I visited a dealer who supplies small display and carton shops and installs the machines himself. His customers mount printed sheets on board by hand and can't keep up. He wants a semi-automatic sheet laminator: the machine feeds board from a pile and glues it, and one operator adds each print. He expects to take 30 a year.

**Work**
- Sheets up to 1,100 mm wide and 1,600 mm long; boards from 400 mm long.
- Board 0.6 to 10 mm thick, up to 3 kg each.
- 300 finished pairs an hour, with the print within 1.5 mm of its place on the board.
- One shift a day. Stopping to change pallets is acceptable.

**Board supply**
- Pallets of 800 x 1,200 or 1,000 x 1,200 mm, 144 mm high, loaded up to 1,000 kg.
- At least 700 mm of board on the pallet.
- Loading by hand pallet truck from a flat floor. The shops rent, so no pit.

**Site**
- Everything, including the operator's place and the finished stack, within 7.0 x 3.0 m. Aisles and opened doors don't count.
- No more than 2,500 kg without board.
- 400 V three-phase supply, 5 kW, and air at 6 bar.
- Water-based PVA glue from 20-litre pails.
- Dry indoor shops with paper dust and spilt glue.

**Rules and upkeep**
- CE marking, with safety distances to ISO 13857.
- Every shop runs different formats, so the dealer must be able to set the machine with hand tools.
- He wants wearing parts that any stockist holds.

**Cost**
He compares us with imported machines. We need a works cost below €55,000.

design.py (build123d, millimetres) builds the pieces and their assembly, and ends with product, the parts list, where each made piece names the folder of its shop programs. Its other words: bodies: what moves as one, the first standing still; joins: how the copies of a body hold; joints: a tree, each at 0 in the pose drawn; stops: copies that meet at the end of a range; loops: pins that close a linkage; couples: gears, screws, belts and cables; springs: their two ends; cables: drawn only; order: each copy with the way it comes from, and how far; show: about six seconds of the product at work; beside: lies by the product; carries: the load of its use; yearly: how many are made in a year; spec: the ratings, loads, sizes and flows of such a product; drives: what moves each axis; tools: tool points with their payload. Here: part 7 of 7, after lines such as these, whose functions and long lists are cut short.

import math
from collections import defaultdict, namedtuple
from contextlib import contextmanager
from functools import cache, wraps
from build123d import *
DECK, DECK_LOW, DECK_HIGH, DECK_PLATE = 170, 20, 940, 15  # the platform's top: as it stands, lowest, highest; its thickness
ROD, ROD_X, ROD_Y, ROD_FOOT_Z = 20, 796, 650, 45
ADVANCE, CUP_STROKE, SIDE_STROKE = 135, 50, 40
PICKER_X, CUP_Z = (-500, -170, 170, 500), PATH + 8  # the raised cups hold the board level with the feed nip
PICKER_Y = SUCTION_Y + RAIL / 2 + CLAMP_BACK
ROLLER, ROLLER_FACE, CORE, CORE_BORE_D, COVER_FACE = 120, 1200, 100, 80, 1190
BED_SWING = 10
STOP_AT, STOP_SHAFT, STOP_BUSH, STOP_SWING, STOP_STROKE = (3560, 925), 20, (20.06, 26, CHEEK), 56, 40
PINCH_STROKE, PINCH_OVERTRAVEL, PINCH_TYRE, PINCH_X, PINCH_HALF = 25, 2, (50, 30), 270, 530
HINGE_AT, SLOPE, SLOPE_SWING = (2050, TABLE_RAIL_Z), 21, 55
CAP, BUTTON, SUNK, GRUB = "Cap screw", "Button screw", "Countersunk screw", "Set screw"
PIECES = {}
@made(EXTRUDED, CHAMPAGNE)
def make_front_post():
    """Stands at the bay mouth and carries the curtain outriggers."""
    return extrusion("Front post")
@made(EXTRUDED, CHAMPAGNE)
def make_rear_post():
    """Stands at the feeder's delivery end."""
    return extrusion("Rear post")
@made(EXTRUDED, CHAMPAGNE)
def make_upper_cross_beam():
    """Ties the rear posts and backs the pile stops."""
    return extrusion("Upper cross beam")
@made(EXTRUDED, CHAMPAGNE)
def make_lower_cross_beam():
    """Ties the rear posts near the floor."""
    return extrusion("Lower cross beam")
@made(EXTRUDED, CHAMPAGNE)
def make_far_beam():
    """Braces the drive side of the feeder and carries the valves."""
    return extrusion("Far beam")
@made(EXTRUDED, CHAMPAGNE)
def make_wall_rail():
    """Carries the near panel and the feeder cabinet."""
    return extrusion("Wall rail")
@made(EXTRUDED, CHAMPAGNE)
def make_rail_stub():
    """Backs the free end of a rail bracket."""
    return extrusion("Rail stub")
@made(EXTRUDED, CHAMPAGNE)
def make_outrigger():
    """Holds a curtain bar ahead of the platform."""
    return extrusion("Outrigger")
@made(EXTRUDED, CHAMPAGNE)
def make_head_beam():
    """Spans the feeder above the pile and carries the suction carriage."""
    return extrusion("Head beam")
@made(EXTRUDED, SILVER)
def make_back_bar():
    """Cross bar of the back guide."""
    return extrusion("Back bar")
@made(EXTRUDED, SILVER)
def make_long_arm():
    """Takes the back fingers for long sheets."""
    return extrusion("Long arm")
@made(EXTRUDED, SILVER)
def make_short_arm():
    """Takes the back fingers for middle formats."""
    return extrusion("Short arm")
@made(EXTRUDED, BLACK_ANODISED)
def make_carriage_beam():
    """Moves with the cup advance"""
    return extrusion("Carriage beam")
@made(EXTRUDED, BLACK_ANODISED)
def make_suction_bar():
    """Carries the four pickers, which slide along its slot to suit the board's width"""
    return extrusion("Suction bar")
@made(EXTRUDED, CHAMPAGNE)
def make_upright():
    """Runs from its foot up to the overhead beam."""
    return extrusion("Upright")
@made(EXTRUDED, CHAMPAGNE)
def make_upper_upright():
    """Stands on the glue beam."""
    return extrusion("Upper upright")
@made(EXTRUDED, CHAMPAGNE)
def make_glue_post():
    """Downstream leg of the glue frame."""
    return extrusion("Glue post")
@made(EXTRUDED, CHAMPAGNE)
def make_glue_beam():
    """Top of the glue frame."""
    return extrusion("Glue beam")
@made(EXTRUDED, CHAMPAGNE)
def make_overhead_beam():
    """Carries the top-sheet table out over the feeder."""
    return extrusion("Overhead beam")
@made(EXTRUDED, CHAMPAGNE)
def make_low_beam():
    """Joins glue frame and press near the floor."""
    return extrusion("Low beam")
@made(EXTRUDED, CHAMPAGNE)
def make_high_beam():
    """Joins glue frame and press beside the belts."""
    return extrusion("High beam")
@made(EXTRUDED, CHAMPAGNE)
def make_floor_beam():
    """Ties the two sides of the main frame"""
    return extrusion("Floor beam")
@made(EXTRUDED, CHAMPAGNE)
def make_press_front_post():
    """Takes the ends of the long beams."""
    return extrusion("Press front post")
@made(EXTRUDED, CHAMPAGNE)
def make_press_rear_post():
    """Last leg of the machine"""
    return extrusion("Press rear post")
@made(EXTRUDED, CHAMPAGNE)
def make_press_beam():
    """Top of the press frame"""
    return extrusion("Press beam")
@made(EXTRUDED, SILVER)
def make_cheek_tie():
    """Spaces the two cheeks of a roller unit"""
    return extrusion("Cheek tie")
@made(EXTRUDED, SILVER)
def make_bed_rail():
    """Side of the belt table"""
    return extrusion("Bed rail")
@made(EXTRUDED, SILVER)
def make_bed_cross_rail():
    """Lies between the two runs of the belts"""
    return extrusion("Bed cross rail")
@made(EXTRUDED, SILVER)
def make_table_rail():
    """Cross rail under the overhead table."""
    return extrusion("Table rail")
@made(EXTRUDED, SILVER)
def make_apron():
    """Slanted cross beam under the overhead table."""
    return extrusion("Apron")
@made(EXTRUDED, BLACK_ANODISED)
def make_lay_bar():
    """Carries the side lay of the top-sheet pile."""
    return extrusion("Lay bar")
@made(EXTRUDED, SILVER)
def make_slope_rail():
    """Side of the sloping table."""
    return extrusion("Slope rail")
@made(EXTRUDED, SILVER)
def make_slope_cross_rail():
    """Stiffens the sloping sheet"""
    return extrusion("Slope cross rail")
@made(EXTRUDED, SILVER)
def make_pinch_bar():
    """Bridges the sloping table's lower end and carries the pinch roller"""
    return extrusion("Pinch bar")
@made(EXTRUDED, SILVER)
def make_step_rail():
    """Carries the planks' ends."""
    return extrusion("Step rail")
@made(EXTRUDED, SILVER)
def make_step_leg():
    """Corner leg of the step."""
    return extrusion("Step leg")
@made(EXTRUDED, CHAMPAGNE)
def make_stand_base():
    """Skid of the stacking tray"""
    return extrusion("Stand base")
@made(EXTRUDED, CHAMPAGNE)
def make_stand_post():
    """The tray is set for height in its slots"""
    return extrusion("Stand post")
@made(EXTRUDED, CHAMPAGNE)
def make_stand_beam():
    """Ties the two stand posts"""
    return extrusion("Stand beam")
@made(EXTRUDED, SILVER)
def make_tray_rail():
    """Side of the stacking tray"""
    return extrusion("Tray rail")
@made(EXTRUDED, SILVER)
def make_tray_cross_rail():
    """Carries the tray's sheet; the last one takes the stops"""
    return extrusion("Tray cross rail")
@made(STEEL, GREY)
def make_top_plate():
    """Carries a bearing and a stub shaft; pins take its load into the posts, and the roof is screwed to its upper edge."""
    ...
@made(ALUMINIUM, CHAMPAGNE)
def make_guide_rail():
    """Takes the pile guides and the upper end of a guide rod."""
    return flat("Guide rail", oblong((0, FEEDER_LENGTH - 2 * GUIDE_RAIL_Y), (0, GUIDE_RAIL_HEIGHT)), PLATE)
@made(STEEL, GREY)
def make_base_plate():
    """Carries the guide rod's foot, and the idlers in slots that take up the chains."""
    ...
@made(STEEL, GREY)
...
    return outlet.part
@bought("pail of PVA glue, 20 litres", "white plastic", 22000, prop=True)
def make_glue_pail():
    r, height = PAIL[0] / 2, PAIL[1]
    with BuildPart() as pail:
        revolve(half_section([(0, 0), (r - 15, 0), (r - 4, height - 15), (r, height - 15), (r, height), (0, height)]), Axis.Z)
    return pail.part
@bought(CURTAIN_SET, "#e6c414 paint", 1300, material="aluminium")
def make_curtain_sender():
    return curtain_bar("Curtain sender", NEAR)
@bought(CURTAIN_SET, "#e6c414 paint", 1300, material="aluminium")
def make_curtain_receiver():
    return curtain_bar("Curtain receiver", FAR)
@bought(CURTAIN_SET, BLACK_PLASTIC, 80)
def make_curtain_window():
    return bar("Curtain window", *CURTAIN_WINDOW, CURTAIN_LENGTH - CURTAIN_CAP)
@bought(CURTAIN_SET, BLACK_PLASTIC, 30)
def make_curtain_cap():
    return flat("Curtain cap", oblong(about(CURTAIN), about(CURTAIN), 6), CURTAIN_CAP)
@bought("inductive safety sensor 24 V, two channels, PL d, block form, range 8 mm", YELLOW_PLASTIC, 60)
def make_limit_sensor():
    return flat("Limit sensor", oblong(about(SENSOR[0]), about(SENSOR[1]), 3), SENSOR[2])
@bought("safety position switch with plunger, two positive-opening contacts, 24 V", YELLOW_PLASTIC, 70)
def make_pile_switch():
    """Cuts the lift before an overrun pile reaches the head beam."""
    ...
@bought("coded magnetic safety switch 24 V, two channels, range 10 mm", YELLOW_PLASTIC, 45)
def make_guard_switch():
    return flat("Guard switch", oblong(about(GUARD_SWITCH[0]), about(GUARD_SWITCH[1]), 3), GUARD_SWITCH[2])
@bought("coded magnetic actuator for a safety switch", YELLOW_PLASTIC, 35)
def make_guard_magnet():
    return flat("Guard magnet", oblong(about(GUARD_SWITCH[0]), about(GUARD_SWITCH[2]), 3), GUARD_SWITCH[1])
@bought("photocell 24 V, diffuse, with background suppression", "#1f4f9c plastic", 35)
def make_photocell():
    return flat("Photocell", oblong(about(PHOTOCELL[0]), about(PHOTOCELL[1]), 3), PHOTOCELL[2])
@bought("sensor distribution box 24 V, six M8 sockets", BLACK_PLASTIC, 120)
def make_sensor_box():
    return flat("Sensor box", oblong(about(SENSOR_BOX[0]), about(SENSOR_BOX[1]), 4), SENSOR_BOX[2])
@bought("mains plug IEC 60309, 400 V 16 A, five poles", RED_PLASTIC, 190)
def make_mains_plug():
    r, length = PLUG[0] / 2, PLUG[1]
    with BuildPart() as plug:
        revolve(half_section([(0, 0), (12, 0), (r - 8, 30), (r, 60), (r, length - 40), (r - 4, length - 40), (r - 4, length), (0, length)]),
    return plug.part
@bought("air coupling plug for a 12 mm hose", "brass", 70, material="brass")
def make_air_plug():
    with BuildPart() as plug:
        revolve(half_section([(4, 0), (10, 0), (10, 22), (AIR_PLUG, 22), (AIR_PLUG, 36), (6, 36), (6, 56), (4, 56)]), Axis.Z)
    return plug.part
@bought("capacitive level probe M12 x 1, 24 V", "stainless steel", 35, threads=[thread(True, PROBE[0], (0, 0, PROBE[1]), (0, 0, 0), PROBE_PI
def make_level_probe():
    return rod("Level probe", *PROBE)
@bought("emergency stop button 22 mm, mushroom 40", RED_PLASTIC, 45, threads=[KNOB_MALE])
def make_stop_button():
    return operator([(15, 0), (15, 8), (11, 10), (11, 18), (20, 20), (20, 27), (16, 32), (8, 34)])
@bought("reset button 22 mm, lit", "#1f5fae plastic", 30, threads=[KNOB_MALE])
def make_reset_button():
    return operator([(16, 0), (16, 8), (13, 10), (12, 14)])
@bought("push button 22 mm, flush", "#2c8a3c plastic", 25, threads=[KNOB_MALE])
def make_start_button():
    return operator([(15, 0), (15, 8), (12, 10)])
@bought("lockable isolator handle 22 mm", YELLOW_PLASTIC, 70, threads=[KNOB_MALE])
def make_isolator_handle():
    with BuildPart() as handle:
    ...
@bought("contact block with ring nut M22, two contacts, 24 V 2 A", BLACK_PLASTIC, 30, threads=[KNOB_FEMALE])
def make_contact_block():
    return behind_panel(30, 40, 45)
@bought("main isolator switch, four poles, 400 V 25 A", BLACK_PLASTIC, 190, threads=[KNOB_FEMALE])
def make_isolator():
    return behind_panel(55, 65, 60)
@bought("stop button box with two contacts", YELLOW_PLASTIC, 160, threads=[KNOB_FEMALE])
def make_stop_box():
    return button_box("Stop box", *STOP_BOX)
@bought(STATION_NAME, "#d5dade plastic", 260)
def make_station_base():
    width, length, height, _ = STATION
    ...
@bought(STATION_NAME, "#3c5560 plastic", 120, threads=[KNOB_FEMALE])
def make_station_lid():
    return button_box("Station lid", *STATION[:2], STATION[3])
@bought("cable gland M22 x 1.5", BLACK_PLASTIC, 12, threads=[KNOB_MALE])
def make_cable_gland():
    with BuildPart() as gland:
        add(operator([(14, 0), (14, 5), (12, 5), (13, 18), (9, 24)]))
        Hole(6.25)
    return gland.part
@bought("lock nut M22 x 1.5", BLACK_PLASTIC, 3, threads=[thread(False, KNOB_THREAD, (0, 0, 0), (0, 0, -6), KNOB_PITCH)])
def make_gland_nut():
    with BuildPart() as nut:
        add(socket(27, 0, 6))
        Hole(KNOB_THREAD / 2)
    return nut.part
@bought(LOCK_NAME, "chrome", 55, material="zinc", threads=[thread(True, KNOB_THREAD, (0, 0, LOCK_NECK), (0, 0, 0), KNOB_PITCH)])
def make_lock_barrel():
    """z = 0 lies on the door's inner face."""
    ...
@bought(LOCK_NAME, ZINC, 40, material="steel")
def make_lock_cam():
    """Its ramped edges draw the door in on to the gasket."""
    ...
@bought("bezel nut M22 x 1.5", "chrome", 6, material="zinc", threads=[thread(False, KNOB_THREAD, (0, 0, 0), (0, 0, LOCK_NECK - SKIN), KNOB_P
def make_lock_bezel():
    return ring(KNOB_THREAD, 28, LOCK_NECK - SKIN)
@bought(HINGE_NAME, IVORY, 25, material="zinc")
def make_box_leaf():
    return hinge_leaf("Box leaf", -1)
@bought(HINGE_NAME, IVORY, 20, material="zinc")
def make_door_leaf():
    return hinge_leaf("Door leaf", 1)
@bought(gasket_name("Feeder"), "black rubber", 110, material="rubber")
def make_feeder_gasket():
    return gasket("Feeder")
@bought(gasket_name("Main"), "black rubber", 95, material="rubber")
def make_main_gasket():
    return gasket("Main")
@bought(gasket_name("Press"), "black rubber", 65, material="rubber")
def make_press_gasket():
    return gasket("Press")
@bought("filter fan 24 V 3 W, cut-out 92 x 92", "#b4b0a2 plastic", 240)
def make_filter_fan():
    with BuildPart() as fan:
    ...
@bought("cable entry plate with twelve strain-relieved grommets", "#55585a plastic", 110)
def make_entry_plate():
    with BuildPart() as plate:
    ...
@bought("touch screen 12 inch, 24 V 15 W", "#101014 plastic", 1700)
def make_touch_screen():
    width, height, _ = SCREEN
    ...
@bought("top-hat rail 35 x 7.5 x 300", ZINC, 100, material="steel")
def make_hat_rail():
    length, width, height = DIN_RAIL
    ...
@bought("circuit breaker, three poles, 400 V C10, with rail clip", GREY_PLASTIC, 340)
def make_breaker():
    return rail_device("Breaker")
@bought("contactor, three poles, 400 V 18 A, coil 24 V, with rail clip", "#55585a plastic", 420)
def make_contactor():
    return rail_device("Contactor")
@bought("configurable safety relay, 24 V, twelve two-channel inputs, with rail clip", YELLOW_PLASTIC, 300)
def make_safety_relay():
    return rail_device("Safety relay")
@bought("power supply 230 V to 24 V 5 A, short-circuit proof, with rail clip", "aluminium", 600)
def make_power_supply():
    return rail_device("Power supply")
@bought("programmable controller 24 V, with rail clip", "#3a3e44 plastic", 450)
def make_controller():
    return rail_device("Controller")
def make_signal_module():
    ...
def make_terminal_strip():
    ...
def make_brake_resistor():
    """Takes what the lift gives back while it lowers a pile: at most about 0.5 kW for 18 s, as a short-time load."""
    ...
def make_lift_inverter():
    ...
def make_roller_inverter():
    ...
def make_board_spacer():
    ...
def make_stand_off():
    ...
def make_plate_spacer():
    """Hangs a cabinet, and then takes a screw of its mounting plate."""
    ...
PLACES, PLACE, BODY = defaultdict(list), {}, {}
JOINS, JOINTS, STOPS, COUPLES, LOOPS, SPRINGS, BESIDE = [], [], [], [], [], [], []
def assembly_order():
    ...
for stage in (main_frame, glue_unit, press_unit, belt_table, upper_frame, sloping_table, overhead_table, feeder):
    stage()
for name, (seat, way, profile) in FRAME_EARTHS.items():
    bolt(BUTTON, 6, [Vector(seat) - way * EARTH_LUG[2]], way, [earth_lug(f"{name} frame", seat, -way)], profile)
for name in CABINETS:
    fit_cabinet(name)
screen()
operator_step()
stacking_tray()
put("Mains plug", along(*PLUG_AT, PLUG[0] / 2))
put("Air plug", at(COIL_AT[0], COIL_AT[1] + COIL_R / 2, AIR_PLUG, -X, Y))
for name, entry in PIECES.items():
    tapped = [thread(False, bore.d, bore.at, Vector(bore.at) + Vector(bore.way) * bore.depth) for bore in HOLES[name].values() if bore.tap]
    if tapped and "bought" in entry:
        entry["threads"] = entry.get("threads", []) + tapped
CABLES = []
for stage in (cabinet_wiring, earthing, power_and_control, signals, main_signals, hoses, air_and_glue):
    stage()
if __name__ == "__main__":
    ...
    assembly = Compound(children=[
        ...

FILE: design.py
        *[place * make_signal_module() for place in PLACES["Signal module"]],  # Signal module
        *[place * make_terminal_strip() for place in PLACES["Terminal strip"]],  # Terminal strip
        *[place * make_brake_resistor() for place in PLACES["Brake resistor"]],  # Brake resistor
        *[place * make_lift_inverter() for place in PLACES["Lift inverter"]],  # Lift inverter
        *[place * make_roller_inverter() for place in PLACES["Roller inverter"]],  # Roller inverter
        *[place * make_board_spacer() for place in PLACES["Board spacer"]],  # Board spacer
        *[place * make_stand_off() for place in PLACES["Stand off"]],  # Stand off
        *[place * make_plate_spacer() for place in PLACES["Plate spacer"]],  # Plate spacer
        *[place * make_screw(CAP, 3, 6) for place in PLACES["Cap screw M3x6"]],  # Cap screw M3x6
        *[place * make_screw(CAP, 5, 10) for place in PLACES["Cap screw M5x10"]],  # Cap screw M5x10
        *[place * make_screw(CAP, 5, 20) for place in PLACES["Cap screw M5x20"]],  # Cap screw M5x20
        *[place * make_screw(CAP, 5, 30) for place in PLACES["Cap screw M5x30"]],  # Cap screw M5x30
        *[place * make_screw(CAP, 6, 20) for place in PLACES["Cap screw M6x20"]],  # Cap screw M6x20
        *[place * make_screw(CAP, 6, 22) for place in PLACES["Cap screw M6x22"]],  # Cap screw M6x22
        *[place * make_screw(CAP, 6, 30) for place in PLACES["Cap screw M6x30"]],  # Cap screw M6x30
        *[place * make_screw(CAP, 6, 35) for place in PLACES["Cap screw M6x35"]],  # Cap screw M6x35
        *[place * make_screw(CAP, 6, 40) for place in PLACES["Cap screw M6x40"]],  # Cap screw M6x40
        *[place * make_screw(CAP, 6, 45) for place in PLACES["Cap screw M6x45"]],  # Cap screw M6x45
        *[place * make_screw(CAP, 6, 50) for place in PLACES["Cap screw M6x50"]],  # Cap screw M6x50
        *[place * make_screw(CAP, 6, 60) for place in PLACES["Cap screw M6x60"]],  # Cap screw M6x60
        *[place * make_screw(CAP, 6, 70) for place in PLACES["Cap screw M6x70"]],  # Cap screw M6x70
        *[place * make_screw(CAP, 6, 110) for place in PLACES["Cap screw M6x110"]],  # Cap screw M6x110
        *[place * make_screw(CAP, 8, 12) for place in PLACES["Cap screw M8x12"]],  # Cap screw M8x12
        *[place * make_screw(CAP, 8, 20) for place in PLACES["Cap screw M8x20"]],  # Cap screw M8x20
        *[place * make_screw(CAP, 8, 22) for place in PLACES["Cap screw M8x22"]],  # Cap screw M8x22
        *[place * make_screw(CAP, 8, 25) for place in PLACES["Cap screw M8x25"]],  # Cap screw M8x25
        *[place * make_screw(CAP, 8, 30) for place in PLACES["Cap screw M8x30"]],  # Cap screw M8x30
        *[place * make_screw(CAP, 8, 35) for place in PLACES["Cap screw M8x35"]],  # Cap screw M8x35
        *[place * make_screw(CAP, 8, 40) for place in PLACES["Cap screw M8x40"]],  # Cap screw M8x40
        *[place * make_screw(CAP, 8, 45) for place in PLACES["Cap screw M8x45"]],  # Cap screw M8x45
        *[place * make_screw(CAP, 8, 50) for place in PLACES["Cap screw M8x50"]],  # Cap screw M8x50
        *[place * make_screw(CAP, 8, 60) for place in PLACES["Cap screw M8x60"]],  # Cap screw M8x60
        *[place * make_screw(CAP, 8, 70) for place in PLACES["Cap screw M8x70"]],  # Cap screw M8x70
        *[place * make_screw(CAP, 8, 75) for place in PLACES["Cap screw M8x75"]],  # Cap screw M8x75
        *[place * make_screw(CAP, 8, 80) for place in PLACES["Cap screw M8x80"]],  # Cap screw M8x80
        *[place * make_screw(CAP, 8, 90) for place in PLACES["Cap screw M8x90"]],  # Cap screw M8x90
        *[place * make_screw(CAP, 10, 22) for place in PLACES["Cap screw M10x22"]],  # Cap screw M10x22
        *[place * make_screw(CAP, 10, 25) for place in PLACES["Cap screw M10x25"]],  # Cap screw M10x25
        *[place * make_screw(CAP, 10, 30) for place in PLACES["Cap screw M10x30"]],  # Cap screw M10x30
        *[place * make_screw(CAP, 12, 25) for place in PLACES["Cap screw M12x25"]],  # Cap screw M12x25
        *[place * make_screw(CAP, 12, 30) for place in PLACES["Cap screw M12x30"]],  # Cap screw M12x30
        *[place * make_screw(CAP, 12, 40) for place in PLACES["Cap screw M12x40"]],  # Cap screw M12x40
        *[place * make_screw(CAP, 12, 80) for place in PLACES["Cap screw M12x80"]],  # Cap screw M12x80
        *[place * make_screw(CAP, 12, 90) for place in PLACES["Cap screw M12x90"]],  # Cap screw M12x90
        *[place * make_screw(CAP, 12, 150) for place in PLACES["Cap screw M12x150"]],  # Cap screw M12x150
        *[place * make_screw(CAP, 12, 180) for place in PLACES["Cap screw M12x180"]],  # Cap screw M12x180
        *[place * make_screw(BUTTON, 4, 6) for place in PLACES["Button screw M4x6"]],  # Button screw M4x6
        *[place * make_screw(BUTTON, 4, 8) for place in PLACES["Button screw M4x8"]],  # Button screw M4x8
        *[place * make_screw(BUTTON, 4, 10) for place in PLACES["Button screw M4x10"]],  # Button screw M4x10
        *[place * make_screw(BUTTON, 5, 10) for place in PLACES["Button screw M5x10"]],  # Button screw M5x10
        *[place * make_screw(BUTTON, 5, 12) for place in PLACES["Button screw M5x12"]],  # Button screw M5x12
        *[place * make_screw(BUTTON, 5, 20) for place in PLACES["Button screw M5x20"]],  # Button screw M5x20
        *[place * make_screw(BUTTON, 6, 10) for place in PLACES["Button screw M6x10"]],  # Button screw M6x10
        *[place * make_screw(BUTTON, 6, 12) for place in PLACES["Button screw M6x12"]],  # Button screw M6x12
        *[place * make_screw(BUTTON, 6, 14) for place in PLACES["Button screw M6x14"]],  # Button screw M6x14
        *[place * make_screw(BUTTON, 6, 16) for place in PLACES["Button screw M6x16"]],  # Button screw M6x16
        *[place * make_screw(BUTTON, 6, 25) for place in PLACES["Button screw M6x25"]],  # Button screw M6x25
        *[place * make_screw(BUTTON, 8, 14) for place in PLACES["Button screw M8x14"]],  # Button screw M8x14
        *[place * make_screw(BUTTON, 8, 16) for place in PLACES["Button screw M8x16"]],  # Button screw M8x16
        *[place * make_screw(BUTTON, 8, 20) for place in PLACES["Button screw M8x20"]],  # Button screw M8x20
        *[place * make_screw(BUTTON, 8, 22) for place in PLACES["Button screw M8x22"]],  # Button screw M8x22
        *[place * make_screw(BUTTON, 8, 30) for place in PLACES["Button screw M8x30"]],  # Button screw M8x30
        *[place * make_screw(BUTTON, 8, 45) for place in PLACES["Button screw M8x45"]],  # Button screw M8x45
        *[place * make_screw(BUTTON, 8, 55) for place in PLACES["Button screw M8x55"]],  # Button screw M8x55
        *[place * make_screw(BUTTON, 8, 60) for place in PLACES["Button screw M8x60"]],  # Button screw M8x60
        *[place * make_screw(SUNK, 4, 14) for place in PLACES["Countersunk screw M4x14"]],  # Countersunk screw M4x14
        *[place * make_screw(SUNK, 6, 14) for place in PLACES["Countersunk screw M6x14"]],  # Countersunk screw M6x14
        *[place * make_screw(SUNK, 6, 16) for place in PLACES["Countersunk screw M6x16"]],  # Countersunk screw M6x16
        *[place * make_screw(SUNK, 6, 22) for place in PLACES["Countersunk screw M6x22"]],  # Countersunk screw M6x22
        *[place * make_screw(SUNK, 6, 30) for place in PLACES["Countersunk screw M6x30"]],  # Countersunk screw M6x30
        *[place * make_screw(SUNK, 6, 35) for place in PLACES["Countersunk screw M6x35"]],  # Countersunk screw M6x35
        *[place * make_screw(SUNK, 6, 50) for place in PLACES["Countersunk screw M6x50"]],  # Countersunk screw M6x50
        *[place * make_screw(SUNK, 8, 30) for place in PLACES["Countersunk screw M8x30"]],  # Countersunk screw M8x30
        *[place * make_screw(SUNK, 8, 35) for place in PLACES["Countersunk screw M8x35"]],  # Countersunk screw M8x35
        *[place * make_screw(SUNK, 8, 40) for place in PLACES["Countersunk screw M8x40"]],  # Countersunk screw M8x40
        *[place * make_screw(SUNK, 8, 50) for place in PLACES["Countersunk screw M8x50"]],  # Countersunk screw M8x50
        *[place * make_screw(SUNK, 8, 70) for place in PLACES["Countersunk screw M8x70"]],  # Countersunk screw M8x70
        *[place * make_screw(SUNK, 12, 25) for place in PLACES["Countersunk screw M12x25"]],  # Countersunk screw M12x25
        *[place * make_screw(SUNK, 12, 30) for place in PLACES["Countersunk screw M12x30"]],  # Countersunk screw M12x30
        *[place * make_screw(SUNK, 12, 35) for place in PLACES["Countersunk screw M12x35"]],  # Countersunk screw M12x35
        *[place * make_screw(SUNK, 12, 150) for place in PLACES["Countersunk screw M12x150"]],  # Countersunk screw M12x150
        *[place * make_screw(GRUB, 5, 6) for place in PLACES["Set screw M5x6"]],  # Set screw M5x6
        *[place * make_screw(GRUB, 5, 16) for place in PLACES["Set screw M5x16"]],  # Set screw M5x16
        *[place * make_screw(GRUB, 6, 8) for place in PLACES["Set screw M6x8"]],  # Set screw M6x8
        *[place * make_screw(GRUB, 6, 12) for place in PLACES["Set screw M6x12"]],  # Set screw M6x12
        *[place * make_screw(GRUB, 6, 16) for place in PLACES["Set screw M6x16"]],  # Set screw M6x16
        *[place * make_screw(GRUB, 6, 30) for place in PLACES["Set screw M6x30"]],  # Set screw M6x30
        *[place * make_screw(GRUB, 8, 10) for place in PLACES["Set screw M8x10"]],  # Set screw M8x10
        *[place * make_screw(GRUB, 8, 12) for place in PLACES["Set screw M8x12"]],  # Set screw M8x12
    ])

ROLLER_SPEED = 130 * 6  # 130 rpm in degrees a second: 0.8 m/s on the sheet
DRIVES = [
    # 820 N m on a pitch radius of 51.8 mm, at 9.3 rpm
    {"joint": "pile lift", "by": ["Lift gear motor-1", "Lift motor output-1"], "rated": 15800, "peak": 20000, "speed": 50, "brake": True},
    # Cylinders: peak is the weaker stroke at 6 bar, and rated leaves 15% of it to the seals
    {"joint": "cup advance", "by": ["Advance cylinder-1", "Advance piston-1"], "rated": 190, "peak": 225, "speed": 500},
    {"joint": "cup lift", "by": ["Cup cylinder-1", "Cup yoke-1"], "rated": 240, "peak": 280, "speed": 250},
    {"joint": "feed nip", "by": ["Feed gear motor-1", "Feed motor output-1"], "rated": 36, "peak": 60, "speed": ROLLER_SPEED},
    {"joint": "glue rollers", "by": ["Roller gear motor-1", "Roller motor output-1"], "rated": 50, "peak": 80, "speed": ROLLER_SPEED},
    {"joint": "front stops", "by": ["Stop barrel-1", "Stop rod-1"], "rated": 5, "peak": 5.9, "speed": 250},
    {"joint": "side register", "by": ["Side cylinder-1", "Side yoke-1"], "rated": 120, "peak": 140, "speed": 100},
    {"joint": "pinch", "by": ["Pinch cylinder-1", "Pinch yoke-1"], "rated": 60, "peak": 70, "speed": 150},  # two cylinders, behind the regulator plate at 1.5 bar
    {"joint": "press rollers", "by": ["Roller gear motor-2", "Roller motor output-2"], "rated": 50, "peak": 80, "speed": ROLLER_SPEED},
    # Lifting strokes of 1.18 kN: two on an arm of 215 mm, one on 1245. Check valves hold the tables, and are listed as brakes
    {"joint": "table swing", "by": ["Swing barrel-1", "Swing rod-1"], "rated": 430, "peak": 500, "speed": 10, "brake": True},
    {"joint": "belt table swing", "by": ["Bed barrel-1", "Bed rod-1"], "rated": 1250, "peak": 1450, "speed": 5, "brake": True},
]


def run(turns):
    """All rollers and belts run on together."""
    return {name: 360 * turns for name in ("feed nip", "glue rollers", "press rollers")}

product = {
    "name": "Semi-automatic sheet laminator 1100 x 1600 with pile-lift feeder",
    "yearly": 30,
    "pieces": {name: entry for name, entry in PIECES.items() if PLACES[name]},
    "bodies": {body: [copy for copy in BODY if BODY[copy] == body] for body in dict.fromkeys(["frame", *BODY.values()])},
    "joins": JOINS,
    "joints": JOINTS,
    "stops": STOPS,
    "loops": LOOPS,
    "couples": COUPLES,
    "springs": SPRINGS,
    "drives": DRIVES,
    "tools": [{"on": "Deck-1", "at": [0, ROD_Y, DECK], "payload_kg": 1000}, {"on": "Suction bar-1", "at": [0, PICKER_Y, CUP_Z], "payload_kg": 3}],
    "cables": CABLES,
    "order": assembly_order(),
    "beside": BESIDE,
    "show": [
        {"move": {"pile lift": CUP_Z - CUP_STROKE - DECK - 3}, "seconds": 1.6},
        {"move": {"cup lift": -CUP_STROKE}, "seconds": 0.3},
        {"move": {"cup lift": 0}, "seconds": 0.3},
        {"move": {"cup advance": ADVANCE, **run(0.4)}, "seconds": 0.4},
        {"move": {"cup advance": 0, **run(3)}, "seconds": 1.2, "steady": True},
        {"move": {"side register": SIDE_STROKE}, "seconds": 0.3},
        {"move": {"pinch": PINCH_OVERTRAVEL - PINCH_STROKE}, "seconds": 0.2},
        {"move": {"front stops": STOP_SWING, "side register": 0}, "seconds": 0.2},
        {"move": {**run(5), "pinch roller": 720 * ROLLER / PINCH_TYRE[0]}, "seconds": 1, "steady": True},
        {"move": {"front stops": 0, "pinch": 0}, "seconds": 0.2},
        {"move": {"table swing": SLOPE_SWING, "pile lift": 0}, "seconds": 1.4},
        {"move": {"belt table swing": BED_SWING}, "seconds": 0.6},
        {"move": {"belt table swing": 0}, "seconds": 0.5},
        {"move": {"table swing": 0}, "seconds": 1},
    ],
    "carries": [{"on": ["Deck-1"], "newtons": 9810}],
    "spec": {"grams": 2200000, "volts": 400, "watts": 5000},
}
